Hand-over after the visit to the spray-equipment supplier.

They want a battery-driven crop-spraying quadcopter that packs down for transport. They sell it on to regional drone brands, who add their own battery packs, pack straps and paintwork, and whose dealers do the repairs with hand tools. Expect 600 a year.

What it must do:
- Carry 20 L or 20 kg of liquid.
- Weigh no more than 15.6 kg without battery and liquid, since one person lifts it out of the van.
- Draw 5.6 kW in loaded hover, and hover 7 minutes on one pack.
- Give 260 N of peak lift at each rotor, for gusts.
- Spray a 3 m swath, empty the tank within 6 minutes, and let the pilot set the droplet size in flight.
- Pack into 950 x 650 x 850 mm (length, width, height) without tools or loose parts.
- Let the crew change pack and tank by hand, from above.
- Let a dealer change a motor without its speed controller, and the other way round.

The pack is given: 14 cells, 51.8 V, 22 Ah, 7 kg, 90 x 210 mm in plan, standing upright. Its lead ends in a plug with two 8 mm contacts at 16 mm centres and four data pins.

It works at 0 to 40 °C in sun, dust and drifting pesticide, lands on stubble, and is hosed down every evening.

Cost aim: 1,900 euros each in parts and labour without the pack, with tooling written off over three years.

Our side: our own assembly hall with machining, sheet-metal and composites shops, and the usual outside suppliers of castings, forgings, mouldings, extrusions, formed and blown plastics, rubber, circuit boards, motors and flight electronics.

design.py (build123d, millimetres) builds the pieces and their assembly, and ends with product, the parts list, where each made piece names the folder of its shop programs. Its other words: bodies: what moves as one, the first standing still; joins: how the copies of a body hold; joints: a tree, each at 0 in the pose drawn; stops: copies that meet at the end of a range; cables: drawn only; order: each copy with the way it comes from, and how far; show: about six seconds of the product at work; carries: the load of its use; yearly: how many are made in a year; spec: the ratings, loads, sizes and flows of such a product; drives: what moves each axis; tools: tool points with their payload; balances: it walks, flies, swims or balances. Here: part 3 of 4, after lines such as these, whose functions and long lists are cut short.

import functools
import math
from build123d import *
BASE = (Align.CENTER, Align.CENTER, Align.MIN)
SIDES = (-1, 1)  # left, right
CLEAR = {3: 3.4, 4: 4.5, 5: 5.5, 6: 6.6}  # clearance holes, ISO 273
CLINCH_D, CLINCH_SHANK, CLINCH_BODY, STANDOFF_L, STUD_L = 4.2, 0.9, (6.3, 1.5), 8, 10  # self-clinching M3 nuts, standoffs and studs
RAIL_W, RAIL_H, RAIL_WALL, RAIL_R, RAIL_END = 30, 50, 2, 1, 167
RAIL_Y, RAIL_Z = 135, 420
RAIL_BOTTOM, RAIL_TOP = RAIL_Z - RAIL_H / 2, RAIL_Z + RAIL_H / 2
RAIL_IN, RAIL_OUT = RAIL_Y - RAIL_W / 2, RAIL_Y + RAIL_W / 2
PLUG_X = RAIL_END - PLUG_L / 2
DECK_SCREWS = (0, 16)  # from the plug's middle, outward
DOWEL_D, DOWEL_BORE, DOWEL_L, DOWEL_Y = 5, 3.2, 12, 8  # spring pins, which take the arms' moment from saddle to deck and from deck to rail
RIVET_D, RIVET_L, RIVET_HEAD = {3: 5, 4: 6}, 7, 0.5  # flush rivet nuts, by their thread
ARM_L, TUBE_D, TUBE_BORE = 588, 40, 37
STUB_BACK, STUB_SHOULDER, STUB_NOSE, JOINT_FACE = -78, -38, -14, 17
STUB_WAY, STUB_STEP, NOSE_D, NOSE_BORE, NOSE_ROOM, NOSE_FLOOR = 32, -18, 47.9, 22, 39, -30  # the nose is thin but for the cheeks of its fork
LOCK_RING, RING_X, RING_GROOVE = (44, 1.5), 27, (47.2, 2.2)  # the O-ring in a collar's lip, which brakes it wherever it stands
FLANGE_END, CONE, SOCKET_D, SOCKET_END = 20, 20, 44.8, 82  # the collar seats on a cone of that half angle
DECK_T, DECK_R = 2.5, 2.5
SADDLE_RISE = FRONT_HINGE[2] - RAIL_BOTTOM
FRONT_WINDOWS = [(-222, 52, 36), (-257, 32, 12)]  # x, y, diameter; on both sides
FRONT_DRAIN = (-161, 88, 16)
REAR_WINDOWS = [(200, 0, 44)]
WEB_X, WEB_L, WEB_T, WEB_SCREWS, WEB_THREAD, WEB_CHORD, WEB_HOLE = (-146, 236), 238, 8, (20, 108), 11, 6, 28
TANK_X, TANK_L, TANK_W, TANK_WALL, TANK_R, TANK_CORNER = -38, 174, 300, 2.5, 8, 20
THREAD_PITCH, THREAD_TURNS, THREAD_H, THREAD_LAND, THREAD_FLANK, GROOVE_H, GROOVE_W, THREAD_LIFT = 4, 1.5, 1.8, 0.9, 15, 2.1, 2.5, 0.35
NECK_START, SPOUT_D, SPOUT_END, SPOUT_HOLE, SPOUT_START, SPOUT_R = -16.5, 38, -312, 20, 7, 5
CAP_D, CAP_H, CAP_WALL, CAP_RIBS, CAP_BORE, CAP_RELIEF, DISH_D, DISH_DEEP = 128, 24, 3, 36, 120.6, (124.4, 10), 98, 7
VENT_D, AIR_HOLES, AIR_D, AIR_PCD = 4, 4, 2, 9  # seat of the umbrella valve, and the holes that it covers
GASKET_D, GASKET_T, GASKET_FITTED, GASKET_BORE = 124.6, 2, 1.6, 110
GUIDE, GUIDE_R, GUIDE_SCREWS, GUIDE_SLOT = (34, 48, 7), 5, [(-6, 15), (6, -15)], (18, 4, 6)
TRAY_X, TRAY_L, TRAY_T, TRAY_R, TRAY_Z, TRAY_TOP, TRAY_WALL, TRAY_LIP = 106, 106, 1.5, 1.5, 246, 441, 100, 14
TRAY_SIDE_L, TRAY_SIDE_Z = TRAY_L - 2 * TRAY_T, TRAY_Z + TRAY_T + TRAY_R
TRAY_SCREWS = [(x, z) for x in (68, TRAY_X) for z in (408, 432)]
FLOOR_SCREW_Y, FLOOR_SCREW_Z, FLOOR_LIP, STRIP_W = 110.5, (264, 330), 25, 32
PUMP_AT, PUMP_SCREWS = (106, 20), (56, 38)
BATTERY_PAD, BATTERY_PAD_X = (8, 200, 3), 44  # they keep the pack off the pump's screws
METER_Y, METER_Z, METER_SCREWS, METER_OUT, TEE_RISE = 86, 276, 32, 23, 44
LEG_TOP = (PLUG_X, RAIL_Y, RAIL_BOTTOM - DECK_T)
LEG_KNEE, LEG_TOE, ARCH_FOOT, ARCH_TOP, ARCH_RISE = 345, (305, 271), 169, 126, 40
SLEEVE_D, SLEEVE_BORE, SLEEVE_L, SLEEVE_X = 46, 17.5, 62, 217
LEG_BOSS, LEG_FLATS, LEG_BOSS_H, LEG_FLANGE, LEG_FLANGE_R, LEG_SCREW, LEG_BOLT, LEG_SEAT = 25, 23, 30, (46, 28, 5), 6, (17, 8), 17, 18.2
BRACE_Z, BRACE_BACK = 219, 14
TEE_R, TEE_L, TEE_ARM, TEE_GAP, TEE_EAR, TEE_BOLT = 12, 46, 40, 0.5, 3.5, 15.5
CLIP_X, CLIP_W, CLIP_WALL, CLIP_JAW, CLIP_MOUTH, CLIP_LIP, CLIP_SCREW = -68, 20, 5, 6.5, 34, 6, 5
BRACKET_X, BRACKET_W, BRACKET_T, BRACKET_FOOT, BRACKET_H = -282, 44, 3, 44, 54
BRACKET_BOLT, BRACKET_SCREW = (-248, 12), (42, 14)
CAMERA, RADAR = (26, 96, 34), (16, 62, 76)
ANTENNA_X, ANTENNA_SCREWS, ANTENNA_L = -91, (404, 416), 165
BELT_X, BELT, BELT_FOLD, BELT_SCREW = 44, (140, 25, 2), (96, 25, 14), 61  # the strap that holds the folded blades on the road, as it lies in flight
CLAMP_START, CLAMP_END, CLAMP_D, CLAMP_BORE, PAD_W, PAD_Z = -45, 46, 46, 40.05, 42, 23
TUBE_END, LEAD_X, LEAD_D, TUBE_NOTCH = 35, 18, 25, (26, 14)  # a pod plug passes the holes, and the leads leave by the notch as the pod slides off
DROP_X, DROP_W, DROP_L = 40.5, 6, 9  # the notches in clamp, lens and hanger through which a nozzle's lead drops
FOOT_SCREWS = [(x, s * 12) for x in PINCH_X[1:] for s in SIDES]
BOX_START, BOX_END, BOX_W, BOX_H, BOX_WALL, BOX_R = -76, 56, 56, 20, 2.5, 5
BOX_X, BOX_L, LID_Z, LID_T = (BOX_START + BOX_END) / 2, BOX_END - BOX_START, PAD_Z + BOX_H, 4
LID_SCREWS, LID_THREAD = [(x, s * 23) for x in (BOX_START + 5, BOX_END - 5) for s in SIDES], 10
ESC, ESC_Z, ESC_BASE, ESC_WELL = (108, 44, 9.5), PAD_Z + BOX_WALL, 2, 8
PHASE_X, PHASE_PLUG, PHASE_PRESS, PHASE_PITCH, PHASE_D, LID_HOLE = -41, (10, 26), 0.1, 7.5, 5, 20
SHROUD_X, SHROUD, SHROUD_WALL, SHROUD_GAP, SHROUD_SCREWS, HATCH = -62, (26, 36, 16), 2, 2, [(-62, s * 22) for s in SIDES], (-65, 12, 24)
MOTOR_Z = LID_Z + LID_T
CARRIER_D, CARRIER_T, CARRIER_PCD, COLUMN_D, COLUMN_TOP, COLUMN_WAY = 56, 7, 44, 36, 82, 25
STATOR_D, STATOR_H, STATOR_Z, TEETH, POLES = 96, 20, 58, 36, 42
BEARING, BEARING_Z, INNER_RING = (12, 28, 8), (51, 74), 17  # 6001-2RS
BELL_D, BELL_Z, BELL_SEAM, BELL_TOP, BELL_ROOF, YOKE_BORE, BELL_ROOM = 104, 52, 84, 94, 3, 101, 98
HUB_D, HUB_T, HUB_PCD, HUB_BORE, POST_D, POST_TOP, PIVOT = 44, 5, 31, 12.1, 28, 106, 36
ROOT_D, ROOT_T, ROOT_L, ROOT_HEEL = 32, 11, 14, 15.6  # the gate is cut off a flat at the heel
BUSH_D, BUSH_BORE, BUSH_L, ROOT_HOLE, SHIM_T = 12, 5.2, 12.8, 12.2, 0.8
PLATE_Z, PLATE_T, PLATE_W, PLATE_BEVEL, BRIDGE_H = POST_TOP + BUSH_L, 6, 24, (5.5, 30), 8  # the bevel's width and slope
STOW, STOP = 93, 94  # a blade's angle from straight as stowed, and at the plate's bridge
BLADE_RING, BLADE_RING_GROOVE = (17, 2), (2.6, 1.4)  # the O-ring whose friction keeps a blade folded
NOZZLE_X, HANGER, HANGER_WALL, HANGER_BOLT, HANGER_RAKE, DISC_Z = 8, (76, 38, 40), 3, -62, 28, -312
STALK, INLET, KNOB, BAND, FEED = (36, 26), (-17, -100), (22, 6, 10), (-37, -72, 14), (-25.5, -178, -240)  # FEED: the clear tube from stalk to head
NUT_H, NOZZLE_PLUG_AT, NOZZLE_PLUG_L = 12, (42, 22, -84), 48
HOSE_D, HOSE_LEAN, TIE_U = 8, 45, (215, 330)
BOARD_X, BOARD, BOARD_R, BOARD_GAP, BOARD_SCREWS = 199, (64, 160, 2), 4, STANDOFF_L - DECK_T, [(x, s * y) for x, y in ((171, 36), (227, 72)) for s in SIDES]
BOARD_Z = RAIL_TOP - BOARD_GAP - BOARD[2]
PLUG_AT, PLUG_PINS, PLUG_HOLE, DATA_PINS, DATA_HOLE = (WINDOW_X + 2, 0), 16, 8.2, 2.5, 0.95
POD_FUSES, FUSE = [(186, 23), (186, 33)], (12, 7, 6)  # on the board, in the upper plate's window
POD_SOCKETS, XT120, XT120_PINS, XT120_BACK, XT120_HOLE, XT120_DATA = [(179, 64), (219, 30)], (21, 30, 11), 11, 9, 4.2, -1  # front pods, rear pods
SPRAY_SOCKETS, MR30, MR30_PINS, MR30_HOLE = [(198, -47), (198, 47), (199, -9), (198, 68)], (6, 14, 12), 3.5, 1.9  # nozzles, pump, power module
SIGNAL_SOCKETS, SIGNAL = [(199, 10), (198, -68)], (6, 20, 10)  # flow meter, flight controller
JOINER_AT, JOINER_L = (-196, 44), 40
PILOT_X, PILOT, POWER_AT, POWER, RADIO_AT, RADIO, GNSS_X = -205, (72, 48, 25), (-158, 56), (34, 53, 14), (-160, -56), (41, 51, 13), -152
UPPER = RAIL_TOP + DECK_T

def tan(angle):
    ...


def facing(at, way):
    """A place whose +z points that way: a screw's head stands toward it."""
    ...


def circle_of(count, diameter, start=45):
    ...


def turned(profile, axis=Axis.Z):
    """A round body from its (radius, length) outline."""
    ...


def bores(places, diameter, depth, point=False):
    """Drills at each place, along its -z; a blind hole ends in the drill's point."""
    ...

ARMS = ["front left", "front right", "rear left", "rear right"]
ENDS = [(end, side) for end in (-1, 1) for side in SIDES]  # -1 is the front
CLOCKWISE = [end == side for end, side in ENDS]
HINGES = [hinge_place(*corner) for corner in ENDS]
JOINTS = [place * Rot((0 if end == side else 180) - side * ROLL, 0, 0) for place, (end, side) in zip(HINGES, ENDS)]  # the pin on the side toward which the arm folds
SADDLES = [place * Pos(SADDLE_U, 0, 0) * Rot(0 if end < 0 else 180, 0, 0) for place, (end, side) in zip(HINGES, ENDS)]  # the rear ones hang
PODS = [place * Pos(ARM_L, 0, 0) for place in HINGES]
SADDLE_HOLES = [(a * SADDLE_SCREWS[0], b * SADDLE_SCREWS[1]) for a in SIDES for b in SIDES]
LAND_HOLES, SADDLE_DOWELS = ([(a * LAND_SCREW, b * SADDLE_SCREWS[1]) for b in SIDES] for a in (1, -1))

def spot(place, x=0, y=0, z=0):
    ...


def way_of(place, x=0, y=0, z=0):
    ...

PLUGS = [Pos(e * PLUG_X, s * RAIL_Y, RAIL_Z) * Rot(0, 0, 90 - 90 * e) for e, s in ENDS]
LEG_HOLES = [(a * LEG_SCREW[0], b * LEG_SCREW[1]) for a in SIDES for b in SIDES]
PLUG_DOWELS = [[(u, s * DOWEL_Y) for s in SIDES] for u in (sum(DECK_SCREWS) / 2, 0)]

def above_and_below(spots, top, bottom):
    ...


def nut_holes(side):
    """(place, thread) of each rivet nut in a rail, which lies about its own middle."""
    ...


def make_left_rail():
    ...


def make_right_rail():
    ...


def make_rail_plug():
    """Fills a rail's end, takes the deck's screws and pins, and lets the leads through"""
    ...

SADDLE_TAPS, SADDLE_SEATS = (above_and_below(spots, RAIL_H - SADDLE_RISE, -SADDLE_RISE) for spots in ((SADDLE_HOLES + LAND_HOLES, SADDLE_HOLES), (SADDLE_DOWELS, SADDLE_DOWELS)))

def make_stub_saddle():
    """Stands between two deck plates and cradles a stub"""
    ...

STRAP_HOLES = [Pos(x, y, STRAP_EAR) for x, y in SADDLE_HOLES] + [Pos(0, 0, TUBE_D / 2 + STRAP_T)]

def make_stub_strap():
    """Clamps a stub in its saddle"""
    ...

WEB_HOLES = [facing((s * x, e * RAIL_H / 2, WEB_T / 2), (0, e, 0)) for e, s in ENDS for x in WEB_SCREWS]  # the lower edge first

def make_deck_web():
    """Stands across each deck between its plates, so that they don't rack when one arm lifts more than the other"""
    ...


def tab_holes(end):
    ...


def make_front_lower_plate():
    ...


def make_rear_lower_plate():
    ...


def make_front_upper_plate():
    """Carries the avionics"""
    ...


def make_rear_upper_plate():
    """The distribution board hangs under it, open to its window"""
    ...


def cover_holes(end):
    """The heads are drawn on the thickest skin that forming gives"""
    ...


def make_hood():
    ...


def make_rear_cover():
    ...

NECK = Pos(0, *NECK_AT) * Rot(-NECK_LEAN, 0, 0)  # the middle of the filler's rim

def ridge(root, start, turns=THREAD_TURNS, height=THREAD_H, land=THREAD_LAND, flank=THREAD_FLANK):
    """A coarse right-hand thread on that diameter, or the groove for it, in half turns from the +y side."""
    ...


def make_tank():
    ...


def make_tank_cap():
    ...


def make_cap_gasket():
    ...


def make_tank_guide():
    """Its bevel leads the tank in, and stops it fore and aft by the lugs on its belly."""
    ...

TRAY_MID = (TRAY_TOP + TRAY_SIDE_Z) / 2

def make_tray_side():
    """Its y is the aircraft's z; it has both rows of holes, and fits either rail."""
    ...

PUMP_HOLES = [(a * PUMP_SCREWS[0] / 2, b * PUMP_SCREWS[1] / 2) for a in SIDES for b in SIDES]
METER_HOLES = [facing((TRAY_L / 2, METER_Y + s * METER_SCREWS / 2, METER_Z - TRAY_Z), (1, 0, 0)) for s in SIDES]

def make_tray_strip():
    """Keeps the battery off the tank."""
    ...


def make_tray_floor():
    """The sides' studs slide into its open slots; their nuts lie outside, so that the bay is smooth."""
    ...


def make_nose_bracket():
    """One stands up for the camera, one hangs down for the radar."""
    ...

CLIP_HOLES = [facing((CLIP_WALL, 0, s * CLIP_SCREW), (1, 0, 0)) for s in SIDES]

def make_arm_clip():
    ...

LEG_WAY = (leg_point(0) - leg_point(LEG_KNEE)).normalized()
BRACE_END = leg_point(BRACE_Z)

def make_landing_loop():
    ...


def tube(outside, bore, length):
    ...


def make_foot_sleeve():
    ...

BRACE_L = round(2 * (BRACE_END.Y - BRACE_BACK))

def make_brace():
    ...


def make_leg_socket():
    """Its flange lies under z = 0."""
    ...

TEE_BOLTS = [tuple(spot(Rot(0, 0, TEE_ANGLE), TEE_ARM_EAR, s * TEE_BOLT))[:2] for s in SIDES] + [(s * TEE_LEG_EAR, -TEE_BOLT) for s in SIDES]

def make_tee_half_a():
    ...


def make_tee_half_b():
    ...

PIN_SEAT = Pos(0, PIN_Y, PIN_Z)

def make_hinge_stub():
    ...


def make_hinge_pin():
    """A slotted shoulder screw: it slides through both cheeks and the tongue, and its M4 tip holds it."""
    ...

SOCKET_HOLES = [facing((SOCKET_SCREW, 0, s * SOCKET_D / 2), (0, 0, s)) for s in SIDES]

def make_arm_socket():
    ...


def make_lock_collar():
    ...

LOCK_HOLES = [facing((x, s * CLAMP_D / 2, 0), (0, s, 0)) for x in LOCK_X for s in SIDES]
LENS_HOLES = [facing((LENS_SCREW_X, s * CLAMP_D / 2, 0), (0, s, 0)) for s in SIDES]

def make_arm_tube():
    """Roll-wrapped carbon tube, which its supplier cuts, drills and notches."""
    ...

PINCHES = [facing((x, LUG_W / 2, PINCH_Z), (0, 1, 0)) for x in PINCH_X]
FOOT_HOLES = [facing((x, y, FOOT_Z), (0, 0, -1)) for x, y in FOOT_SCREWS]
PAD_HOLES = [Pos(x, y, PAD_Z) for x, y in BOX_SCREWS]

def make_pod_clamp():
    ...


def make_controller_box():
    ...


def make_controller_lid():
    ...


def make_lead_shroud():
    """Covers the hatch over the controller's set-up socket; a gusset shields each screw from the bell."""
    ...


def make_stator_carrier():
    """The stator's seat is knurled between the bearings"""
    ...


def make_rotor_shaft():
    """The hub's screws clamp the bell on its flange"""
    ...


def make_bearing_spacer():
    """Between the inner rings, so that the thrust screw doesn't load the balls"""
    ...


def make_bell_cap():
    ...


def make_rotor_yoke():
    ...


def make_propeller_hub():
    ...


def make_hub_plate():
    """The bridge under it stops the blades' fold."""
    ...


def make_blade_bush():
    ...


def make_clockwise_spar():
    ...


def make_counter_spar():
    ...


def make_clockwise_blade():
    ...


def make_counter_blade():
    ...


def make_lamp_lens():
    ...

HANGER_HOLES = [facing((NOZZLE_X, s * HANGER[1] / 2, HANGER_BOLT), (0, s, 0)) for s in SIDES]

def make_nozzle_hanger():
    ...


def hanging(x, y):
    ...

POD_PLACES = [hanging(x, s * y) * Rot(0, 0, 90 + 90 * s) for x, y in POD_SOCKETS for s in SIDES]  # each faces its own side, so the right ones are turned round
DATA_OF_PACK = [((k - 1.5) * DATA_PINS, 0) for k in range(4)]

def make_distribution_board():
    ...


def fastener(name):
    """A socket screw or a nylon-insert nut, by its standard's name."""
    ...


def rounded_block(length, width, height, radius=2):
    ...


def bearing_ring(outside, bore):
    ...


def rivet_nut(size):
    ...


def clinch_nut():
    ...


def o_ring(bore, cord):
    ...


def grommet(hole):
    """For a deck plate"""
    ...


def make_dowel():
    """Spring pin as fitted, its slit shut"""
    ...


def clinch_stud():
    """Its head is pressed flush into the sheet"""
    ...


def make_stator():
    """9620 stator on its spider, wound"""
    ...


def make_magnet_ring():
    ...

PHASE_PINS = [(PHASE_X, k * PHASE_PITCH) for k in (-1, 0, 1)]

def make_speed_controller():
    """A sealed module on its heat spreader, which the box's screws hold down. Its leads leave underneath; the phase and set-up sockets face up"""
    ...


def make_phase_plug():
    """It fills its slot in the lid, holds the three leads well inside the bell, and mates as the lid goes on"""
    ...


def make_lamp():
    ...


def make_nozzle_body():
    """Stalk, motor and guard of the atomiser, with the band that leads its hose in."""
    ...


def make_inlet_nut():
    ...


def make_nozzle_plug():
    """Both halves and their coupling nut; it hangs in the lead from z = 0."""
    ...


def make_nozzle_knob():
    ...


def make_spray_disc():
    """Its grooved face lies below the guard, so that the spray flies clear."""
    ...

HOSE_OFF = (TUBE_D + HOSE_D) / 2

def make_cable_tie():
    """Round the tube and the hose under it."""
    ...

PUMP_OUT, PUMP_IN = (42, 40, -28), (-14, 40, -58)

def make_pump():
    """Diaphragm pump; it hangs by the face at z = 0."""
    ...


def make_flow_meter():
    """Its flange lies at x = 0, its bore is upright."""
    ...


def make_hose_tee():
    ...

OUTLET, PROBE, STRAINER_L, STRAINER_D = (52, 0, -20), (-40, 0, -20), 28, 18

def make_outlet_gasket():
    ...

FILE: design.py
def make_tank_outlet():
    """Screw cap with strainer. Its elbow swivels, and ends in a coupling that shuts as the hose comes off; the empty sensor has a plug. The spout's end lies at z = 0"""
    bore, groove = SPOUT_D + 0.6, ridge(SPOUT_D, SPOUT_START - THREAD_LIFT - THREAD_PITCH, THREAD_TURNS + 3, GROOVE_H, GROOVE_W, 0)
    with BuildPart() as part:
        add(turned([(0, STRAINER_L), (STRAINER_D / 2, STRAINER_L), (STRAINER_D / 2, -GASKET_FITTED), (bore / 2, -GASKET_FITTED), (bore / 2, 17), (24, 17), (24, -5), (9, -7), (9, -9), (11, -9), (11, -30), (0, -30)]))
        for each in groove:
            add(each, mode=Mode.SUBTRACT)
        add(facing(OUTLET, (-1, 0, 0)) * turned([(0, 0), (8, 0), (8, 10), (7, 10), (7, 12), (11, 12), (11, 26), (7.5, 28), (7.5, OUTLET[0]), (0, OUTLET[0])]))
        add(facing(PROBE, (1, 0, 0)) * turned([(0, 0), (3, 0), (4.5, 8), (6.5, 8), (6.5, 16), (5, 16), (5, -PROBE[0]), (0, -PROBE[0])]))
        add(bores([Pos(0, 0, STRAINER_L)], 12, STRAINER_L + 25) + bores([facing(OUTLET, (1, 0, 0))], 9, OUTLET[0]), mode=Mode.SUBTRACT)
        with Locations((0, 0, STRAINER_L / 2)):
            Box(SPOUT_HOLE, 6, STRAINER_L - 4, mode=Mode.SUBTRACT)
    return part.part


def make_cap_vent():
    return turned([(0, -2), (7, -0.6), (7, 0), (VENT_D / 2, 0), (VENT_D / 2, CAP_WALL), (3, CAP_WALL), (1.5, CAP_WALL + 4), (0, CAP_WALL + 4)])


def make_camera():
    """Camera between two lamps; it looks along +z."""
    deep, wide, high = CAMERA
    with BuildPart() as part:
        with BuildSketch():
            SlotOverall(wide, high)
        extrude(amount=deep)
        fillet(part.edges().group_by(Axis.Z)[-1], 3)
        Box(high, high + 3, deep + 1, align=BASE)
        add(turned([(0, 0), (9, 0), (9, deep + 7), (7, deep + 7), (6, deep + 5), (0, deep + 6)]))
        with Locations([(s * (wide - high) / 2, 0, deep - 1) for s in SIDES]):
            Cylinder(11, 2, align=BASE, mode=Mode.SUBTRACT)
        add(bores([facing((s * BRACKET_SCREW[1], 0, 0), (0, 0, -1)) for s in SIDES], 3, 6), mode=Mode.SUBTRACT)
    return part.part


def make_headlamp():
    return turned([(0, 0), (11, 0), (11, 1.5), (7, 3), (0, 3.5)])


def make_radar():
    deep, wide, high = RADAR
    with BuildPart() as part:
        add(rounded_block(wide, high, deep, 5))
        chamfer(part.edges().group_by(Axis.Z)[-1], 2)
        add(bores([facing((s * BRACKET_SCREW[1], 0, 0), (0, 0, -1)) for s in SIDES], 3, 6), mode=Mode.SUBTRACT)
    return part.part


def make_antenna():
    """Its mount lies against y = 0."""
    low, high = ANTENNA_SCREWS
    with BuildPart() as part:
        with Locations((0, -2, low - 6)):
            add(rounded_block(14, 4, high - low + 12, 1))
        with Locations((0, -6, RAIL_BOTTOM - 5)):
            add(rounded_block(14, 11, 9, 1))
        add(Pos(0, -6, RAIL_BOTTOM - 5) * turned([(0, 0), (4, 0), (4, -8), (6, -8), (6, -42), (4.5, -46), (3.5, 2 - ANTENNA_L), (2, -ANTENNA_L), (0, -ANTENNA_L)]))
        add(bores([facing((0, -4, z), (0, -1, 0)) for z in ANTENNA_SCREWS], CLEAR[3], 4), mode=Mode.SUBTRACT)
    return part.part


def make_blade_strap():
    """Its first length is screwed to the rail; the rest lies folded on it"""
    with BuildPart() as part:
        add(rounded_block(*BELT))
        add(rounded_block(*BELT_FOLD))
        add(bores([Pos(s * BELT_SCREW, 0, BELT[2]) for s in SIDES], CLEAR[4], BELT[2]), mode=Mode.SUBTRACT)
    return part.part


def make_flight_controller():
    """On its damping pad"""
    with BuildPart() as part:
        add(rounded_block(PILOT[0] - 8, PILOT[1] - 8, 3))
        with Locations((0, 0, 3)):
            add(rounded_block(PILOT[0], PILOT[1], PILOT[2] - 3, 4))
        chamfer(part.edges().group_by(Axis.Z)[-1], 1.5)
    return part.part


def make_satellite_antenna():
    return turned([(0, 0), (11, 0), (11, 3), (4, 4), (4, 52), (16, 52), (16, 62), (12, 67), (0, 68)])


def make_battery_plug():
    """Two power contacts and four for the pack's data; it stands on the board, bedded in silicone."""
    with BuildPart() as part:
        with BuildSketch():
            RectangleRounded(15, 32, 5)
        extrude(amount=26)
        with BuildSketch(Plane.XY.offset(26)):
            RectangleRounded(12.4, 29.4, 3.8)
        extrude(amount=-13, mode=Mode.SUBTRACT)
        with Locations([(0, s * PLUG_PINS / 2, -4) for s in SIDES]):
            Cylinder(4, 28, align=BASE)
        with Locations([(x, y, -4) for x, y in DATA_OF_PACK]):
            Cylinder(0.4, 4, align=BASE)
        with Locations((0, 0, 13)):
            with GridLocations(5, 3.5, 2, 2):
                Cylinder(0.7, 9, align=BASE)
    return part.part


def pod_plug(length):
    """A socket with its plug in it, along y. The bevelled side, +x, is the key and the minus pole."""
    with BuildPart() as part:
        Box(XT120[0], length, XT120[2], align=BASE)
        chamfer(part.edges().filter_by(Axis.Y).group_by(Axis.X)[-1], 2.5)
    return part.part


def mated(size):
    """A keyed socket with its plug in it."""
    with BuildPart() as part:
        Box(*size, align=BASE)
        chamfer(part.edges().filter_by(Axis.Z).group_by(Axis.Y)[-1], 1.5)
    return part.part


# ---------------------------------------------------------------- where every copy stands
def on(places, *inner):
    return [place * each for place in places for each in inner]


UP, DOWN = (0, 0, 1), (0, 0, -1)
TANK = Pos(TANK_X, 0, RAIL_TOP)
CAP = TANK * NECK * Pos(0, 0, GASKET_FITTED)
TRAY = Pos(TRAY_X, 0, TRAY_Z)
STRIP = Plane.YZ.offset(TRAY_X - TRAY_L / 2).location * Pos(0, FLOOR_SCREW_Z[1])
PUMP = Pos(*PUMP_AT, TRAY_Z)
METER = Pos(TRAY_X + TRAY_L / 2, METER_Y, METER_Z)
SPOUT = TANK * Pos(0, 0, SPOUT_END)
WEBS = [Plane.YZ.offset(x - WEB_T / 2).location * Pos(0, RAIL_Z) for x in WEB_X]
LEGS = [Pos(e * PLUG_X, s * RAIL_Y, LEG_TOP[2]) * Rot(0, 0, 90 - 90 * e) for e, s in ENDS]

INSIDES = lambda x, z: [Plane((x, s * RAIL_IN, z), x_dir=(s, 0, 0), z_dir=(0, -s, 0)).location for s in SIDES]
CLIPS = [Plane((CLIP_X, s * RAIL_OUT, RAIL_Z), x_dir=(0, s, 0), z_dir=(s, 0, 0)).location for s in SIDES]
TEES = [Plane((BRACE_END.X, s * BRACE_END.Y, BRACE_Z), x_dir=(leg := Vector(LEG_WAY.X, s * LEG_WAY.Y, LEG_WAY.Z)), z_dir=leg.cross(Vector(0, -s, 0))).location for s in SIDES]
BRACKET_Z = LEG_TOP[2] - BRACKET_T
BRACKETS = [Pos(BRACKET_X, 0, BRACKET_Z) * turn for turn in (Rot(0, 0, 180), Rot(0, 180, 0))]
NOSE = [Plane((BRACKET_X, 0, BRACKET_Z + way * BRACKET_SCREW[0]), x_dir=(0, 1, 0), z_dir=(-1, 0, 0)).location for way in (1, -1)]
LENSES = on(PODS, Plane((CLAMP_END, 0, 0), x_dir=(0, 1, 0), z_dir=(1, 0, 0)).location)
PIVOTS = [Pos(0, s * PIVOT, POST_TOP) for s in SIDES]
STOWED = [pivot * Pos(0, 0, SHIM_T + ROOT_T / 2) * Rot(0, 0, s * (90 + STOW)) for pivot, s in zip(PIVOTS, SIDES)]
HOSES = [place * Rot(-side * HOSE_LEAN, 0, 0) for place, side in zip(HINGES[2:], SIDES)]
ANTENNA = Pos(ANTENNA_X, -RAIL_OUT, 0)
BELTS = [Plane((BELT_X, s * RAIL_OUT, RAIL_Z), x_dir=(1, 0, 0), z_dir=(0, s, 0)).location for s in SIDES]

AT = {
    "Rail plug": PLUGS, "Deck web": WEBS, "Stub saddle": SADDLES, "Stub strap": SADDLES, "Hinge stub": JOINTS, "Leg socket": LEGS,
    "Landing loop": [Rot(0, 0, 180), Pos()], "Foot sleeve": [facing((e * SLEEVE_X - SLEEVE_L / 2, s * LEG_TOE[1], SLEEVE_D / 2), (1, 0, 0)) for s in SIDES for e in SIDES],
    "Tee half A": TEES, "Tee half B": on(TEES, Rot(180, 0, 0)), "Tray side": INSIDES(TRAY_X, TRAY_MID), "Tank guide": INSIDES(TANK_X, RAIL_Z), "Arm clip": CLIPS, "Blade strap": BELTS, "Nose bracket": BRACKETS,
    "Arm socket": JOINTS, "Lock collar": HINGES, "Arm tube": HINGES, "Hinge pin": on(JOINTS, PIN_SEAT),
    "Lead shroud": on(PODS, Pos(0, 0, MOTOR_Z)), "Bearing": on(PODS, *[Pos(0, 0, z) for z in BEARING_Z]), "Thrust washer": on(PODS, Pos(0, 0, BEARING_Z[0] - 1.2)),
    "Bearing spacer": on(PODS, Pos(0, 0, BEARING_Z[0] + BEARING[2])), "Blade bush": on(PODS, *PIVOTS), "Blade washer": on(on(PODS, *PIVOTS), Pos(), Pos(0, 0, BUSH_L - SHIM_T)),
    "Clockwise blade": on([pod for pod, hand in zip(PODS, CLOCKWISE) if hand], *STOWED), "Counter blade": on([pod for pod, hand in zip(PODS, CLOCKWISE) if not hand], *STOWED),
    "Nozzle knob": on(PODS[2:], *HANGER_HOLES), "Cable tie": on(HOSES, *[Pos(u, 0, 0) for u in TIE_U]), "Headlamp": on(NOSE[:1], *[Pos(s * (CAMERA[1] - CAMERA[2]) / 2, 0, CAMERA[0] - 1) for s in SIDES]),
    "Lock ring": on(HINGES, facing((RING_X, 0, 0), (1, 0, 0))), "Blade ring": on(on(PODS, *PIVOTS), Pos(0, 0, (ROOT_T - BLADE_RING_GROOVE[1] + BUSH_L) / 2)),
    "Clinch nut": [base * place * facing((0, 0, -wall), DOWN) for base, places, wall in ((Pos(0, 0, LEG_TOP[2]), tab_holes(-1) + tab_holes(1), DECK_T), (TRAY, METER_HOLES, TRAY_T)) for place in places],
    "Battery pad": on([TRAY], *[Pos(s * BATTERY_PAD_X, 0, TRAY_T) for s in SIDES]), "Nozzle plug": on(PODS[2:], Pos(NOZZLE_PLUG_AT)),
    "Rail dowel": on(PLUGS, *above_and_below(PLUG_DOWELS, RAIL_H / 2 + DECK_T, -RAIL_H / 2 - DECK_T)), "Saddle dowel": on(SADDLES, *[place * Pos(0, 0, DECK_T) for place in SADDLE_SEATS]),
    "Floor stud": [facing((TRAY_X + e * (TRAY_SIDE_L / 2 - TRAY_T), s * FLOOR_SCREW_Y, z), (e, 0, 0)) for s in SIDES for e in SIDES for z in FLOOR_SCREW_Z],
    "Board standoff": [Pos(x, y, UPPER) * Rot(180, 0, 0) for x, y in BOARD_SCREWS], "Pod socket": POD_PLACES,
    "Pod fuse": [Pos(x, s * y, BOARD_Z + BOARD[2]) for x, y in POD_FUSES for s in SIDES],
    "Spray socket": [hanging(*at) for at in SPRAY_SOCKETS], "Signal socket": [hanging(*at) for at in SIGNAL_SOCKETS], "Pod joiner": [Pos(JOINER_AT[0], s * JOINER_AT[1], RAIL_BOTTOM) * Rot(0, 0, 90) for s in SIDES],
    **{f"Rivet nut M{size}": [Pos(0, s * RAIL_Y, RAIL_Z) * place for s in SIDES for place, thread in nut_holes(s) if thread == size] for size in RIVET_D},
    "Grommet 12": [Pos(FRONT_WINDOWS[1][0], s * FRONT_WINDOWS[1][1], z) for z in (LEG_TOP[2], RAIL_TOP) for s in SIDES],
    "Grommet 16": [Pos(FRONT_DRAIN[0], -FRONT_DRAIN[1], LEG_TOP[2]), Pos(FRONT_DRAIN[0], -FRONT_DRAIN[1] - 10, RAIL_TOP)], "Grommet 44": [Pos(*REAR_WINDOWS[0][:2], LEG_TOP[2])],
}
FASTENERS = {  # name: standard, places; every screw in metal that has no lock nut is set with thread-locking compound
    "Deck screw": ("ISO7380 M4x12", on(PLUGS, *[Pos(u, 0, UPPER - RAIL_Z) for u in DECK_SCREWS])),
    "Leg screw": ("ISO4762 M4x16", on(LEGS, *[facing((x, y, -LEG_FLANGE[2]), DOWN) for x, y in LEG_HOLES])),
    "Web screw": ("ISO7380 M4x12", [web * place * Pos(0, 0, DECK_T) for place in WEB_HOLES for web in WEBS]),
    "Saddle screw": ("ISO7380 M4x12", on(SADDLES, *[facing((x, y, -SADDLE_RISE - DECK_T), DOWN) for x, y in SADDLE_HOLES])),
    "Land screw": ("ISO7380 M4x12", on(SADDLES, *[Pos(x, y, RAIL_H - SADDLE_RISE + DECK_T) for x, y in LAND_HOLES])),
    "Strap screw": ("ISO4762 M4x30", on(SADDLES, *STRAP_HOLES[:4])),
    "Stub screw": ("ISO7380 M4x8", on(SADDLES, STRAP_HOLES[4])),
    "Leg bolt": ("ISO4762 M4x30", on(LEGS, facing((-LEG_FLATS / 2, 0, -LEG_BOLT), (-1, 0, 0)))),
    "Leg nut": ("ISO10511 M4", on(LEGS, facing((LEG_FLATS / 2, 0, -LEG_BOLT), (1, 0, 0)))),
    "Tee bolt": ("ISO4762 M3x12", on(TEES, *[Pos(x, y, TEE_GAP + TEE_EAR) for x, y in TEE_BOLTS])),
    "Tray screw": ("ISO7380 M4x8", [facing((x, s * (RAIL_IN - TRAY_T), z), (0, -s, 0)) for s in SIDES for x, z in TRAY_SCREWS]),
    "Floor nut": ("ISO10511 M3", [stud * Pos(0, 0, 2 * TRAY_T) for stud in AT["Floor stud"]]),  # the strip stands in for the floor's low front wall
    "Guide screw": ("ISO10642 M3x14", on(AT["Tank guide"], *[Pos(x, y, GUIDE[2]) for x, y in GUIDE_SCREWS])),
    "Clip screw": ("ISO7380 M4x12", on(CLIPS, *CLIP_HOLES)),
    "Blade strap screw": ("ISO7380 M4x8", on(BELTS, *[Pos(s * BELT_SCREW, 0, BELT[2]) for s in SIDES])),
    "Cover screw": ("ISO7380 M3x8", cover_holes(-1) + cover_holes(1)),
    "Bracket bolt": ("ISO4762 M4x16", [facing((BRACKET_BOLT[0], s * BRACKET_BOLT[1], BRACKET_Z - BRACKET_T), DOWN) for s in SIDES]),
    "Bracket nut": ("ISO10511 M4", [Pos(BRACKET_BOLT[0], s * BRACKET_BOLT[1], RAIL_BOTTOM) for s in SIDES]),
    "Nose screw": ("ISO7380 M3x8", on(NOSE, *[facing((s * BRACKET_SCREW[1], 0, -BRACKET_T), DOWN) for s in SIDES])),
    "Antenna screw": ("ISO7380 M3x10", on([ANTENNA], *[facing((0, -4, z), (0, -1, 0)) for z in ANTENNA_SCREWS])),
    "Board screw": ("ISO7380 M3x8", [facing((x, y, BOARD_Z), DOWN) for x, y in BOARD_SCREWS]),
    "Pump screw": ("ISO7380 M4x8", on([PUMP], *[Pos(x, y, TRAY_T) for x, y in PUMP_HOLES])),
    "Meter screw": ("ISO7380 M3x6", on([TRAY], *[place * Pos(0, 0, 3) for place in METER_HOLES])),
    "Socket screw": ("ISO7380 M4x5", on(JOINTS, *SOCKET_HOLES)),
    "Pinch screw": ("ISO4762 M4x16", on(PODS, *PINCHES)),
    "Lock screw": ("ISO7380 M3x5", on(PODS, *LOCK_HOLES, *LENS_HOLES)),
    "Box screw": ("ISO7380 M3x10", on(PODS, *[place * Pos(0, 0, BOX_WALL + ESC_BASE) for place in PAD_HOLES])),
    "Lid screw": ("ISO7380 M3x12", on(PODS, *[Pos(x, y, MOTOR_Z) for x, y in LID_SCREWS])),
    "Shroud screw": ("ISO7380 M3x6", on(PODS, *[Pos(x, y, MOTOR_Z + SHROUD_WALL) for x, y in SHROUD_SCREWS])),
    "Motor screw": ("ISO7380 M4x10", on(PODS, *[facing((x, y, LID_Z), DOWN) for x, y in circle_of(4, CARRIER_PCD)])),
    "Thrust screw": ("ISO7380 M5x10", on(AT["Thrust washer"], facing((0, 0, 0), DOWN))),
    "Hub screw": ("ISO4762 M4x12", on(PODS, *[Pos(x, y, BELL_TOP + HUB_T) for x, y in circle_of(4, HUB_PCD)])),
    "Blade bolt": ("ISO4762 M5x30", on(PODS, *[pivot * Pos(0, 0, BUSH_L + PLATE_T) for pivot in PIVOTS])),
    "Hanger screw": ("ISO4762 M3x6", on(PODS[2:], *[place * Pos(0, 0, HANGER_WALL) for place in FOOT_HOLES])),
}


def placed(piece, places):
    return [place * piece for place in places]


def screws(name):
    standard, places = FASTENERS[name]
    return placed(fastener(standard), places)


if __name__ == "__main__":
    assembly = Compound(children=[
        Pos(0, -RAIL_Y, RAIL_Z) * make_left_rail(),  # Left rail-1
        Pos(0, RAIL_Y, RAIL_Z) * make_right_rail(),  # Right rail-1
        *placed(make_rail_plug(), PLUGS),  # Rail plug
        *placed(rivet_nut(3), AT["Rivet nut M3"]),  # Rivet nut M3
        *placed(rivet_nut(4), AT["Rivet nut M4"]),  # Rivet nut M4
        *placed(grommet(FRONT_WINDOWS[1][2]), AT["Grommet 12"]),  # Grommet 12
        *placed(grommet(FRONT_DRAIN[2]), AT["Grommet 16"]),  # Grommet 16
        *placed(grommet(REAR_WINDOWS[0][2]), AT["Grommet 44"]),  # Grommet 44
        Pos(0, 0, RAIL_BOTTOM - DECK_T) * make_front_lower_plate(),  # Front lower plate-1
        Pos(0, 0, RAIL_BOTTOM - DECK_T) * make_rear_lower_plate(),  # Rear lower plate-1
        Pos(0, 0, RAIL_TOP) * make_front_upper_plate(),  # Front upper plate-1
        Pos(0, 0, RAIL_TOP) * make_rear_upper_plate(),  # Rear upper plate-1
        *placed(clinch_nut(), AT["Clinch nut"]),  # Clinch nut
        *placed(make_deck_web(), WEBS),  # Deck web
        *placed(make_stub_saddle(), SADDLES),  # Stub saddle
        *placed(make_dowel(), AT["Rail dowel"]),  # Rail dowel
        *placed(make_dowel(), AT["Saddle dowel"]),  # Saddle dowel
        *placed(make_stub_strap(), SADDLES),  # Stub strap
        *placed(make_hinge_stub(), JOINTS),  # Hinge stub
        *placed(make_hinge_pin(), AT["Hinge pin"]),  # Hinge pin
        *placed(o_ring(*LOCK_RING), AT["Lock ring"]),  # Lock ring
        Pos() * make_hood(),  # Hood-1
        Pos() * make_rear_cover(),  # Rear cover-1
        TANK * make_tank(),  # Tank-1
        CAP * make_tank_cap(),  # Tank cap-1
        CAP * Pos(0, 0, -(GASKET_T + GASKET_FITTED) / 2) * make_cap_gasket(),  # Cap gasket-1
        CAP * Pos(0, 0, -DISH_DEEP) * make_cap_vent(),  # Cap vent-1
        SPOUT * make_tank_outlet(),  # Tank outlet-1
        SPOUT * Pos(0, 0, -(GASKET_T + GASKET_FITTED) / 2) * make_outlet_gasket(),  # Outlet gasket-1
        *placed(make_tank_guide(), AT["Tank guide"]),  # Tank guide
        *placed(make_tray_side(), AT["Tray side"]),  # Tray side
        *placed(clinch_stud(), AT["Floor stud"]),  # Floor stud
        TRAY * make_tray_floor(),  # Tray floor-1
        STRIP * make_tray_strip(),  # Tray strip-1
        *placed(rounded_block(*BATTERY_PAD, 1), AT["Battery pad"]),  # Battery pad
        PUMP * make_pump(),  # Pump-1
        METER * make_flow_meter(),  # Flow meter-1
        METER * Pos(METER_OUT, 0, TEE_RISE) * make_hose_tee(),  # Hose tee-1
        *placed(make_leg_socket(), LEGS),  # Leg socket
        *placed(make_landing_loop(), AT["Landing loop"]),  # Landing loop
        *placed(make_foot_sleeve(), AT["Foot sleeve"]),  # Foot sleeve
        facing((BRACE_END.X, -BRACE_L / 2, BRACE_Z), (0, 1, 0)) * make_brace(),  # Brace-1
        *placed(make_tee_half_a(), TEES),  # Tee half A
        *placed(make_tee_half_b(), AT["Tee half B"]),  # Tee half B
        *placed(make_arm_clip(), CLIPS),  # Arm clip
        *placed(make_blade_strap(), BELTS),  # Blade strap
        *placed(make_nose_bracket(), BRACKETS),  # Nose bracket
        NOSE[0] * make_camera(),  # Camera-1
        *placed(make_headlamp(), AT["Headlamp"]),  # Headlamp
        NOSE[1] * make_radar(),  # Radar-1
        ANTENNA * make_antenna(),  # Antenna-1
        Pos(PILOT_X, 0, UPPER) * make_flight_controller(),  # Flight controller-1
        Pos(*POWER_AT, UPPER) * rounded_block(*POWER),  # Power module-1
        Pos(*RADIO_AT, UPPER) * rounded_block(*RADIO),  # Receiver-1
        Pos(GNSS_X, 0, UPPER) * make_satellite_antenna(),  # Satellite antenna-1
        *placed(pod_plug(JOINER_L), AT["Pod joiner"]),  # Pod joiner
        Pos(BOARD_X, 0, BOARD_Z) * make_distribution_board(),  # Distribution board-1
        *placed(tube(CLINCH_D, 3, STANDOFF_L), AT["Board standoff"]),  # Board standoff
        Pos(*PLUG_AT, BOARD_Z + BOARD[2]) * make_battery_plug(),  # Battery plug-1
        *placed(pod_plug(XT120[1]), AT["Pod socket"]),  # Pod socket
        *placed(rounded_block(*FUSE, 1), AT["Pod fuse"]),  # Pod fuse
        *placed(mated(MR30), AT["Spray socket"]),  # Spray socket
        *placed(mated(SIGNAL), AT["Signal socket"]),  # Signal socket
        *placed(make_arm_socket(), JOINTS),  # Arm socket
        *placed(make_lock_collar(), HINGES),  # Lock collar
        *placed(make_arm_tube(), HINGES),  # Arm tube
        *placed(make_cable_tie(), AT["Cable tie"]),  # Cable tie
        *placed(make_pod_clamp(), PODS),  # Pod clamp
        *placed(make_lamp_lens(), LENSES),  # Lamp lens
        *placed(make_lamp(), LENSES),  # Lamp
        *placed(make_controller_box(), PODS),  # Controller box
        *placed(make_speed_controller(), PODS),  # Speed controller
        *placed(make_controller_lid(), PODS),  # Controller lid
        *placed(make_phase_plug(), PODS),  # Phase plug
        *placed(make_lead_shroud(), AT["Lead shroud"]),  # Lead shroud
        *placed(make_stator_carrier(), PODS),  # Stator carrier
        *placed(make_stator(), PODS),  # Stator
        *placed(bearing_ring(BEARING[1], INNER_RING + 0.2), AT["Bearing"]),  # Bearing outer ring
        *placed(bearing_ring(INNER_RING, BEARING[0]), AT["Bearing"]),  # Bearing inner ring
        *placed(make_bearing_spacer(), AT["Bearing spacer"]),  # Bearing spacer
        *placed(make_rotor_shaft(), PODS),  # Rotor shaft
        *placed(make_bell_cap(), PODS),  # Bell cap
        *placed(make_rotor_yoke(), PODS),  # Rotor yoke
        *placed(make_magnet_ring(), PODS),  # Magnet ring
        *placed(tube(15, 5.3, 1.2), AT["Thrust washer"]),  # Thrust washer
        *placed(make_propeller_hub(), PODS),  # Propeller hub
        *placed(make_hub_plate(), PODS),  # Hub plate
        *placed(make_blade_bush(), AT["Blade bush"]),  # Blade bush
        *placed(tube(PLATE_W, ROOT_HOLE, SHIM_T), AT["Blade washer"]),  # Blade washer
        *placed(o_ring(*BLADE_RING), AT["Blade ring"]),  # Blade ring
        *placed(make_clockwise_spar(), AT["Clockwise blade"]),  # Clockwise spar
        *placed(make_counter_spar(), AT["Counter blade"]),  # Counter spar
        *placed(make_clockwise_blade(), AT["Clockwise blade"]),  # Clockwise blade
        *placed(make_counter_blade(), AT["Counter blade"]),  # Counter blade
        *placed(make_nozzle_hanger(), PODS[2:]),  # Nozzle hanger
        *placed(make_nozzle_body(), PODS[2:]),  # Nozzle body
        *placed(make_inlet_nut(), PODS[2:]),  # Inlet nut
        *placed(make_nozzle_plug(), AT["Nozzle plug"]),  # Nozzle plug
        *placed(make_spray_disc(), PODS[2:]),  # Spray disc
        *screws("Deck screw"),  # Deck screw
        *screws("Leg screw"),  # Leg screw
        *screws("Web screw"),  # Web screw
        *screws("Saddle screw"),  # Saddle screw
        *screws("Land screw"),  # Land screw
        *screws("Strap screw"),  # Strap screw
        *screws("Stub screw"),  # Stub screw
        *screws("Leg bolt"),  # Leg bolt
        *screws("Leg nut"),  # Leg nut
        *screws("Tee bolt"),  # Tee bolt
        *screws("Tray screw"),  # Tray screw
        *screws("Floor nut"),  # Floor nut
        *screws("Guide screw"),  # Guide screw
        *screws("Clip screw"),  # Clip screw
        *screws("Blade strap screw"),  # Blade strap screw
        *screws("Cover screw"),  # Cover screw
        *screws("Bracket bolt"),  # Bracket bolt
        *screws("Bracket nut"),  # Bracket nut
        *screws("Nose screw"),  # Nose screw
        *screws("Antenna screw"),  # Antenna screw
        *screws("Board screw"),  # Board screw
        *screws("Pump screw"),  # Pump screw
        *screws("Meter screw"),  # Meter screw
        *screws("Socket screw"),  # Socket screw
        *screws("Pinch screw"),  # Pinch screw
        *screws("Lock screw"),  # Lock screw
        *screws("Box screw"),  # Box screw
        *screws("Lid screw"),  # Lid screw
        *screws("Shroud screw"),  # Shroud screw
        *screws("Motor screw"),  # Motor screw
        *screws("Thrust screw"),  # Thrust screw
        *screws("Hub screw"),  # Hub screw
        *screws("Blade bolt"),  # Blade bolt
        *screws("Hanger screw"),  # Hanger screw
        *placed(make_nozzle_knob(), AT["Nozzle knob"]),  # Nozzle knob
    ])


# ---------------------------------------------------------------- the product
PER_ARM = {"Bearing outer ring": 2, "Bearing inner ring": 2, "Blade bush": 2, "Blade washer": 4, "Blade ring": 2, "Cable tie": 2, "Nozzle knob": 2,
           **{name: len(places) // 4 for name, (_, places) in FASTENERS.items()}, "Hanger screw": len(FOOT_SCREWS)}
REAR_ONLY = ("Cable tie", "Nozzle hanger", "Nozzle body", "Inlet nut", "Nozzle plug", "Hanger screw", "Nozzle knob")


def of(k, *names):
    """The copies of these pieces that belong to corner k."""
    return [f"{name}-{k * PER_ARM.get(name, 1) + i + 1}" for name in names for i in range(PER_ARM.get(name, 1))]


def one(k, name):
    return f"{name}-{k + 1}"


def numbers(name, *which):
    return [f"{name}-{n}" for n in which or range(1, len(FASTENERS[name][1] if name in FASTENERS else AT[name]) + 1)]


def rivet_nuts(side):
    """(copy, the way it goes in from) of one rail's nuts."""
    return [(one(k, name), way_of(place, z=1)) for name in ("Rivet nut M3", "Rivet nut M4") for k, place in enumerate(AT[name]) if place.position.Y * side > 0]


def plate_at(place):
    return f"{'Front' if place.position.X < 0 else 'Rear'} {'upper' if place.position.Z > RAIL_Z else 'lower'} plate-1"


GROMMETS = [(copy, plate_at(place)) for name in ("Grommet 12", "Grommet 16", "Grommet 44") for copy, place in zip(numbers(name), AT[name])]
DOWELS = [(copy, plate_at(place), one(k // 4, seat)) for name, seat in (("Rail dowel", "Rail plug"), ("Saddle dowel", "Stub saddle")) for k, (copy, place) in enumerate(zip(numbers(name), AT[name]))]
STUDS = [(copy, one(k // 4, "Tray side"), way_of(place, z=-1)) for k, (copy, place) in enumerate(zip(numbers("Floor stud"), AT["Floor stud"]))]
CLINCHED = dict(zip(numbers("Clinch nut"), ["Front lower plate-1"] * 4 + ["Rear lower plate-1"] * 4 + ["Tray floor-1"] * 2))


def blade_copy(k, i, part="blade"):
    return f"{'Clockwise' if CLOCKWISE[k] else 'Counter'} {part}-{2 * (k // 2) + i + 1}"


def put(copies, way, travel=60, **more):
    return {"put": [copies] if isinstance(copies, str) else copies, "from": list(way), "travel": travel, **more}


def drive_in(name, copies=None):
    """Steps for screws or nuts, each along its own axis."""
    standard, places = FASTENERS[name]
    steps = {}
    for copy in copies or numbers(name):
        way = way_of(places[int(copy.rpartition("-")[2]) - 1], z=1)
        steps.setdefault(tuple(round(v, 4) + 0 for v in way), []).append(copy)
    return [put(some, way, int(standard.partition("x")[2] or 6) + 2) for way, some in steps.items()]


def group(name, steps, way, travel=60):
    return [{"group": name, "steps": steps}, put("@" + name, way, travel)]


def with_nuts(sheet):
    """Steps for a sheet and the nuts that are clinched into it."""
    return [{"put": [sheet]}, *[put(copy, way_of(place, z=1), 5) for (copy, owner), place in zip(CLINCHED.items(), AT["Clinch nut"]) if owner == sheet]]


def frame_steps():
    steps = [*with_nuts("Front lower plate-1"), *group("camera", [{"put": ["Nose bracket-1"]}, put(["Camera-1", *numbers("Headlamp")], (-1, 0, 0)), *drive_in("Nose screw", numbers("Nose screw", 1, 2))], DOWN, 100),
             *group("radar", [{"put": ["Nose bracket-2"]}, put("Radar-1", (-1, 0, 0)), *drive_in("Nose screw", numbers("Nose screw", 3, 4))], DOWN), *drive_in("Bracket bolt"), *drive_in("Bracket nut")]
    for k, name in enumerate(("Left rail", "Right rail")):
        steps += group(name.lower(), [{"put": [name + "-1"]}, put(one(k, "Rail plug"), (-1, 0, 0)), put(one(k + 2, "Rail plug"), (1, 0, 0)),
                                      *[put(copy, way, 10) for copy, way in rivet_nuts(SIDES[k])]], UP)
    board = [{"put": ["Distribution board-1"]}, put(["Battery plug-1", *numbers("Pod fuse")], UP), put(numbers("Pod socket") + numbers("Spray socket") + numbers("Signal socket"), DOWN)]
    dowels = lambda level, way: put([copy for copy, plate, _ in DOWELS if level in plate], way, DOWEL_L + 2)
    steps += [*group("rear lower plate", with_nuts("Rear lower plate-1"), DOWN, 100), put(numbers("Stub saddle"), UP), dowels("lower", DOWN), put(numbers("Leg socket"), DOWN), *drive_in("Leg screw"),
              put(numbers("Pod joiner"), UP), put(numbers("Deck web"), UP), *drive_in("Web screw", numbers("Web screw")[:8]), *drive_in("Saddle screw", numbers("Saddle screw")[:8]),
              *drive_in("Land screw", numbers("Land screw")[4:]), put("Front upper plate-1", UP),
              *group("rear deck", [{"put": ["Rear upper plate-1"]}, put(numbers("Board standoff"), UP, 12), *group("board", board, DOWN), *drive_in("Board screw")], UP), dowels("upper", UP),
              *drive_in("Deck screw"), *drive_in("Web screw", numbers("Web screw")[8:]), *drive_in("Saddle screw", numbers("Saddle screw")[8:]), *drive_in("Land screw", numbers("Land screw")[:4])]
    for k in range(4):
        steps += [put(one(k, "Hinge stub"), way_of(HINGES[k], x=1)), put(one(k, "Stub strap"), way_of(SADDLES[k], z=1))]
    steps += [*drive_in("Stub screw"), *drive_in("Strap screw"), *[put(copy, UP if "upper" in plate else DOWN, 8) for copy, plate in GROMMETS],
              put(["Flight controller-1", "Power module-1", "Receiver-1", "Satellite antenna-1"], UP)]
    tray = [*with_nuts("Tray floor-1"), put(numbers("Battery pad"), UP), put("Pump-1", DOWN), *drive_in("Pump screw"), put("Flow meter-1", (1, 0, 0)), *drive_in("Meter screw"), put("Hose tee-1", UP, 30)]
    for k, s in enumerate(SIDES):
        side = one(k, "Tray side")
        steps += [put(one(k, "Tank guide"), (0, -s, 0), 30), put(one(k, "Arm clip"), (0, s, 0)), put(one(k, "Blade strap"), (0, s, 0))]
        tray += group(f"tray side {k + 1}", [{"put": [side]}, *[put(copy, way, STUD_L + 2) for copy, owner, way in STUDS if owner == side]], (0, s, 0), 30)
    steps += [*drive_in("Guide screw"), *drive_in("Clip screw"), *drive_in("Blade strap screw"), put("Antenna-1", (0, -1, 0)), *drive_in("Antenna screw"),
              *group("tray", [*tray, put("Tray strip-1", (-1, 0, 0), 20), *drive_in("Floor nut")], DOWN, 220), *drive_in("Tray screw")]
    for k in range(2):
        loop = one(k, "Landing loop")
        steps += group(f"loop {k + 1}", [{"put": [loop]}, {"put": numbers("Foot sleeve", 2 * k + 1, 2 * k + 2), "along": loop}], DOWN)
    steps += [*drive_in("Leg bolt"), *drive_in("Leg nut")]
    for k in range(2):
        steps += [put(one(k, "Tee half B" if way_of(TEES[k], z=1).Z > 0 else "Tee half A"), way_of(TEES[k], z=-1 if way_of(TEES[k], z=1).Z > 0 else 1), 30)]
    steps += [put("Brace-1", max((way_of(TEES[0], z=s) for s in SIDES), key=lambda way: way.Z), 40)]
    for k in range(2):
        steps += [put(one(k, "Tee half A" if way_of(TEES[k], z=1).Z > 0 else "Tee half B"), way_of(TEES[k], z=1 if way_of(TEES[k], z=1).Z > 0 else -1), 30)]
    return steps + [*drive_in("Tee bolt"), put("Hood-1", UP, 160), put("Rear cover-1", UP, 100), *drive_in("Cover screw")]


def blade_steps(k, i):
    return group(f"{ARMS[k]} moulding {i + 1}", [{"put": [blade_copy(k, i, "spar")]}, put(blade_copy(k, i), UP, 30)], UP)

def arm_steps(k):
    out, name, mine = way_of(HINGES[k], x=1), ARMS[k], lambda piece: drive_in(piece, of(k, piece))
    outer, inner, washers = of(k, "Bearing outer ring"), of(k, "Bearing inner ring"), of(k, "Blade washer")
    bell = [{"put": of(k, "Rotor yoke")}, put(of(k, "Magnet ring"), DOWN), put(of(k, "Bell cap"), UP)]
    motor = [{"put": of(k, "Stator carrier")}, put([outer[0], inner[0]], DOWN, 30), put(of(k, "Bearing spacer"), UP, 30), put([outer[1], inner[1]], UP, 30), put(of(k, "Stator"), UP), put(of(k, "Rotor shaft"), UP),
             put(of(k, "Thrust washer"), DOWN, 20), *mine("Thrust screw"), put(of(k, "Controller lid"), DOWN, 20), *mine("Motor screw"), put(of(k, "Phase plug"), DOWN, 20)]
    collar = [{"put": of(k, "Lock collar")}, put(of(k, "Lock ring"), out, 10)]
    steps = [put(of(k, "Arm socket"), out), put(of(k, "Hinge pin"), way_of(JOINTS[k], z=1), 35), *group(name + " collar", collar, out, 110), put(of(k, "Arm tube"), out, 70), *mine("Socket screw"),
             put(of(k, "Pod clamp"), out, 90), *group(name + " lamp", [{"put": of(k, "Lamp lens")}, put(of(k, "Lamp"), -out, 30)], out, 30), *mine("Lock screw"), *mine("Pinch screw"),
             put(of(k, "Controller box"), UP), put(of(k, "Speed controller"), UP), *mine("Box screw"), *group(name + " motor", motor, UP), *mine("Lid screw"), put(of(k, "Lead shroud"), UP), *mine("Shroud screw"),
             *group(name + " bell", bell, UP), put(of(k, "Propeller hub"), UP), *mine("Hub screw"), put(of(k, "Blade bush"), UP), put(washers[::2], UP),
             *[step for i in ((1, 0) if CLOCKWISE[k] else (0, 1)) for step in blade_steps(k, i)], put(of(k, "Blade ring"), UP), put(washers[1::2], UP), put(of(k, "Hub plate"), UP), *mine("Blade bolt")]
    if k >= 2:
        steps += [put(of(k - 2, "Nozzle hanger"), DOWN), *drive_in("Hanger screw", of(k - 2, "Hanger screw")), put(of(k - 2, "Nozzle body", "Inlet nut", "Spray disc"), DOWN, 30), put(of(k - 2, "Nozzle plug"), DOWN),
                  *[put(knob, way_of(PODS[k], y=s), 15) for knob, s in zip(of(k - 2, "Nozzle knob"), SIDES)], {"put": of(k - 2, "Cable tie"), "in_place": "tied"}]
    return steps


def tank_steps():
    up = way_of(CAP, z=1)
    cap = [{"put": ["Tank cap-1"]}, put("Cap gasket-1", -up, 30), put("Cap vent-1", -up, 20)]
    return [put("Tank-1", UP, 420), {"group": "outlet", "steps": [{"put": ["Tank outlet-1"]}, put("Outlet gasket-1", UP, 40)]},
            put("@outlet", DOWN, STRAINER_L + 4, lead=THREAD_PITCH, at=list(SPOUT.position)), {"group": "cap", "steps": cap}, put("@cap", up, CAP_H, lead=THREAD_PITCH, at=list(CAP.position))]


def lead(d, finish, *corners, bend=3.3):
    """A cable or hose through (body, corner) points, bent round each at a radius of so many diameters."""
    points, through = [Vector(point) for _, point in corners], []
    ways = [(b - a).normalized() for a, b in zip(points, points[1:])]
    mark = lambda body, point, way: through.append([body, [round(v, 1) for v in point], [round(v, 3) for v in way]])
    mark(corners[0][0], points[0], ways[0])
    for (body, _), point, a, b in zip(corners[1:], points[1:], ways, ways[1:]):
        reach = bend * d * tan(a.get_angle(b) / 2)
        for at, way in ((point - a * reach, a), (point + b * reach, b))[reach < 1:]:
            mark(body, at, way)
    mark(corners[-1][0], points[-1], ways[-1])
    return {"d": d, "finish": finish, "through": through}


def fixed(*points, side=1):
    return [("frame", (x, side * y, z)) for x, y, z in points]


def on_arm(k, place, *points):
    return [(ARMS[k] + " arm", spot(place, *point)) for point in points]


def through_arm(k, y, z, deck_z):
    """From inside the deck through the stub and the fold, to the tube."""
    return [("frame", spot(HINGES[k], u, y, h)) for u, h in ((STUB_BACK + 14, deck_z), (STUB_STEP - 10, z))] + on_arm(k, HINGES[k], (SOCKET_END + 20, y, z))


def harness():
    black, red, grey, hose = "black rubber", "red rubber", "grey rubber", "clear"
    cables, lane, under = [], RAIL_IN + 10, BOARD_Z - XT120[2] / 2
    port, joiner = UPPER + 14, RAIL_BOTTOM + XT120[2] / 2
    along = lambda z: [(RAIL_END + 14, lane, z), (-RAIL_END - 5, lane, z)]
    for k, (end, side) in enumerate(ENDS):
        into_deck = lambda y, z, u=STUB_BACK - 26: [("frame", spot(HINGES[k], u, y, z))]
        for pole, colour in ((-1, red), (1, black)):  # in every plug, joiner and pod the plus lead lies on the same side
            start = spot(POD_PLACES[k], pole * XT120_PINS / 2, -XT120[1] / 2, XT120[2] / 2)
            x, gap, y = start.X, start.X - POD_SOCKETS[end > 0][0], -3.2 * pole * end
            twist = on_arm(k, HINGES[k], (200, y, 0), (300, 0, y), (400, -y, 0)) if end > 0 else []
            to_pod = through_arm(k, y, 0, 9.5 * end) + twist + on_arm(k, PODS[k], (LEAD_X + 1, 3.2 * pole, 0), (LEAD_X + 1, 3.2 * pole, ESC_Z))
            if end < 0:
                level = RAIL_Z - 7 + gap / 2
                cables += [lead(5, colour, ("frame", start), *fixed((x, 92, under), *along(level), (-236, 76, level), (-242, JOINER_AT[1] - gap, joiner),
                                                                   (JOINER_AT[0] - JOINER_L / 2, JOINER_AT[1] - gap, joiner), side=side)),
                           lead(5, colour, *fixed((JOINER_AT[0] + JOINER_L / 2, JOINER_AT[1] - gap, joiner), (-148, JOINER_AT[1] - gap, joiner), side=side), *into_deck(y, -9.5), *to_pod)]
            else:
                cables += [lead(5, colour, ("frame", start), *fixed((x, 66, under), side=side), *into_deck(y, 9.5, STUB_BACK - 30), *to_pod)]
        to_pod = on_arm(k, PODS[k], (LEAD_X - 5.5, 0, 6), (LEAD_X - 5.5, 0, ESC_Z))
        if end < 0:
            cables += [lead(3, grey, *fixed((-190, PILOT[1] / 2, port), (-190, 50, port), side=side), *into_deck(0, 6), *through_arm(k, 0, 6, 6), *to_pod)]
        else:
            x, y = POD_SOCKETS[1]
            cables += [lead(3, grey, *fixed((x, y + XT120[1] / 2, under), (x, 72, under), side=side), *into_deck(0, 14, STUB_BACK - 30), *through_arm(k, 0, 6, 14), *to_pod)]
            (x, y), (plug_x, plug_y, plug_z), aside = SPRAY_SOCKETS[1], NOZZLE_PLUG_AT, -side * 9
            plug_end = plug_z - NOZZLE_PLUG_L
            cables += [lead(4, black, *fixed((x, y, BOARD_Z - MR30[2]), (x, y, 404), side=side), *into_deck(aside, 10), *through_arm(k, aside, -4, 10),
                            *on_arm(k, PODS[k], (-60, 0, -6), (DROP_X, 0, -6), (DROP_X, 0, -50), (plug_x, plug_y, plug_z + 10), (plug_x, plug_y, plug_z - 4))),
                       lead(4, black, *on_arm(k, PODS[k], (plug_x, plug_y, plug_end + 4), (plug_x, plug_y, plug_end - 22), (-26, 18, plug_end + 12), (-26, 11, BAND[1])))]
            tee = spot(METER, METER_OUT, side * 24, TEE_RISE)
            cables += [lead(HOSE_D, hose, ("frame", tee), *fixed((tee.X, 140, tee.Z), (215, 200, 312), (275, 240, 318), side=side),
                            *on_arm(k, HOSES[k - 2], (TIE_U[0] - 45, 0, -HOSE_OFF - 0.1), (ARM_L - 90, 0, -HOSE_OFF - 0.1)),
                            *on_arm(k, PODS[k], (-58, aside, -43), (INLET[0], 0, -58), (INLET[0], 0, INLET[1])), bend=4.5),
                       lead(HOSE_D, hose, *on_arm(k, PODS[k], (INLET[0], 0, FEED[1]), (INLET[0], 0, FEED[1] - 6), (FEED[0], 0, FEED[1] - 26), (FEED[0], 0, FEED[2])))]
        cables += [lead(PHASE_D, colour, *on_arm(k, PODS[k], (*pin, STATOR_Z - 4), (*pin, MOTOR_Z + 1))) for pin, colour in zip(PHASE_PINS, (black, "blue rubber", "yellow rubber"))]
        cables += [lead(2, grey, *on_arm(k, PODS[k], (LEAD_X + 7, 0, ESC_Z), (LEAD_X + 7, 0, 4), (CLAMP_END - 1.6, 0, 4)))]
    level = RAIL_Z + 3
    for side, (x, y), drop, goal in ((1, SPRAY_SOCKETS[3], MR30[2], [(-224, 56, UPPER + 8), (POWER_AT[0] - POWER[0] / 2, 56, UPPER + 8)]),
                                     (-1, SIGNAL_SOCKETS[1], SIGNAL[2], [(-224, 56, port), (-224, PILOT[1] / 2, port)])):
        cables += [lead(4, black, *fixed((x, abs(y), BOARD_Z - drop), (x, abs(y), 408), (186, 90, 414), *along(level), (-224, 72, level - 8), *goal, side=side))]
    back, front, (wx, wy, _) = PILOT_X + PILOT[0] / 2, PILOT_X - PILOT[0] / 2, FRONT_WINDOWS[1]
    for side, y in ((1, POWER_AT[1] - POWER[1] / 2), (-1, -RADIO_AT[1] - RADIO[1] / 2)):
        cables += [lead(3, grey, *fixed((-157, y, UPPER + 8), (-157, 16, UPPER + 8), (back, 16, UPPER + 8), side=side))]
    to_pilot = lambda y, z: [(wx, y, 372), (wx, y, z), (front, 17, z)]
    drain = FRONT_DRAIN[:2]
    return cables + [
        lead(3, grey, *fixed((GNSS_X - 12, 0, UPPER + 52), (back - 8, 0, UPPER + PILOT[2]))),
        lead(3, black, *fixed((BRACKET_X - 10, wy, NOSE[0].position.Z - CAMERA[2] / 2), (BRACKET_X - 10, wy + 6, 398), (BRACKET_X - 10, wy + 6, 372), *to_pilot(wy, port))),
        lead(3, black, *fixed((BRACKET_X, 27, 340), (wx, wy - 2, 340), *to_pilot(wy - 2, port), side=-1)),
        lead(3, black, ("frame", spot(SPOUT, *PROBE)), *fixed((-96, 0, spot(SPOUT, *PROBE).Z), (-104, 110, 160), (-168, 120, 175), (-250, wy + 8, 330), *to_pilot(wy + 2, port + 5), side=-1)),
        lead(2, black, *fixed((drain[0], -RADIO_AT[1] + RADIO[1] / 2, UPPER + 8), (drain[0], drain[1] + 10, UPPER + 8), (drain[0], drain[1] + 10, 430), (*drain, 410), (*drain, 378),
                              (-176, 128, 368), (-160, 162, 368), (-122, RAIL_OUT + 6, 394), (ANTENNA_X - 7, RAIL_OUT + 6, 394), side=-1)),
        lead(5, black, *fixed((*SPRAY_SOCKETS[2], BOARD_Z - MR30[2]), (*SPRAY_SOCKETS[2], 370), (174, -12, 300), (174, -12, TRAY_Z - 28)), ("frame", spot(PUMP, 23, -30, -28))),
        lead(3, "orange rubber", *fixed((*SIGNAL_SOCKETS[0], BOARD_Z - SIGNAL[2]), (*SIGNAL_SOCKETS[0], 340), (179, 40, METER_Z)), ("frame", spot(METER, METER_OUT - 3, -11, 0))),
        lead(12, hose, ("frame", spot(SPOUT, *OUTLET)), ("frame", spot(SPOUT, OUTLET[0] + 22, 0, OUTLET[2])), ("frame", spot(PUMP, *PUMP_IN[:2], spot(SPOUT, *OUTLET).Z - TRAY_Z)), ("frame", spot(PUMP, *PUMP_IN))),
        lead(HOSE_D, hose, ("frame", spot(PUMP, *PUMP_OUT)), ("frame", spot(METER, METER_OUT, 0, TRAY_Z + PUMP_OUT[2] - METER_Z)), ("frame", spot(METER, METER_OUT, 0, -28))),
    ]


ANODISED, WHITE, BLACK = "#1b1b1d anodised", "#f1f2ef plastic", "#18181a plastic"
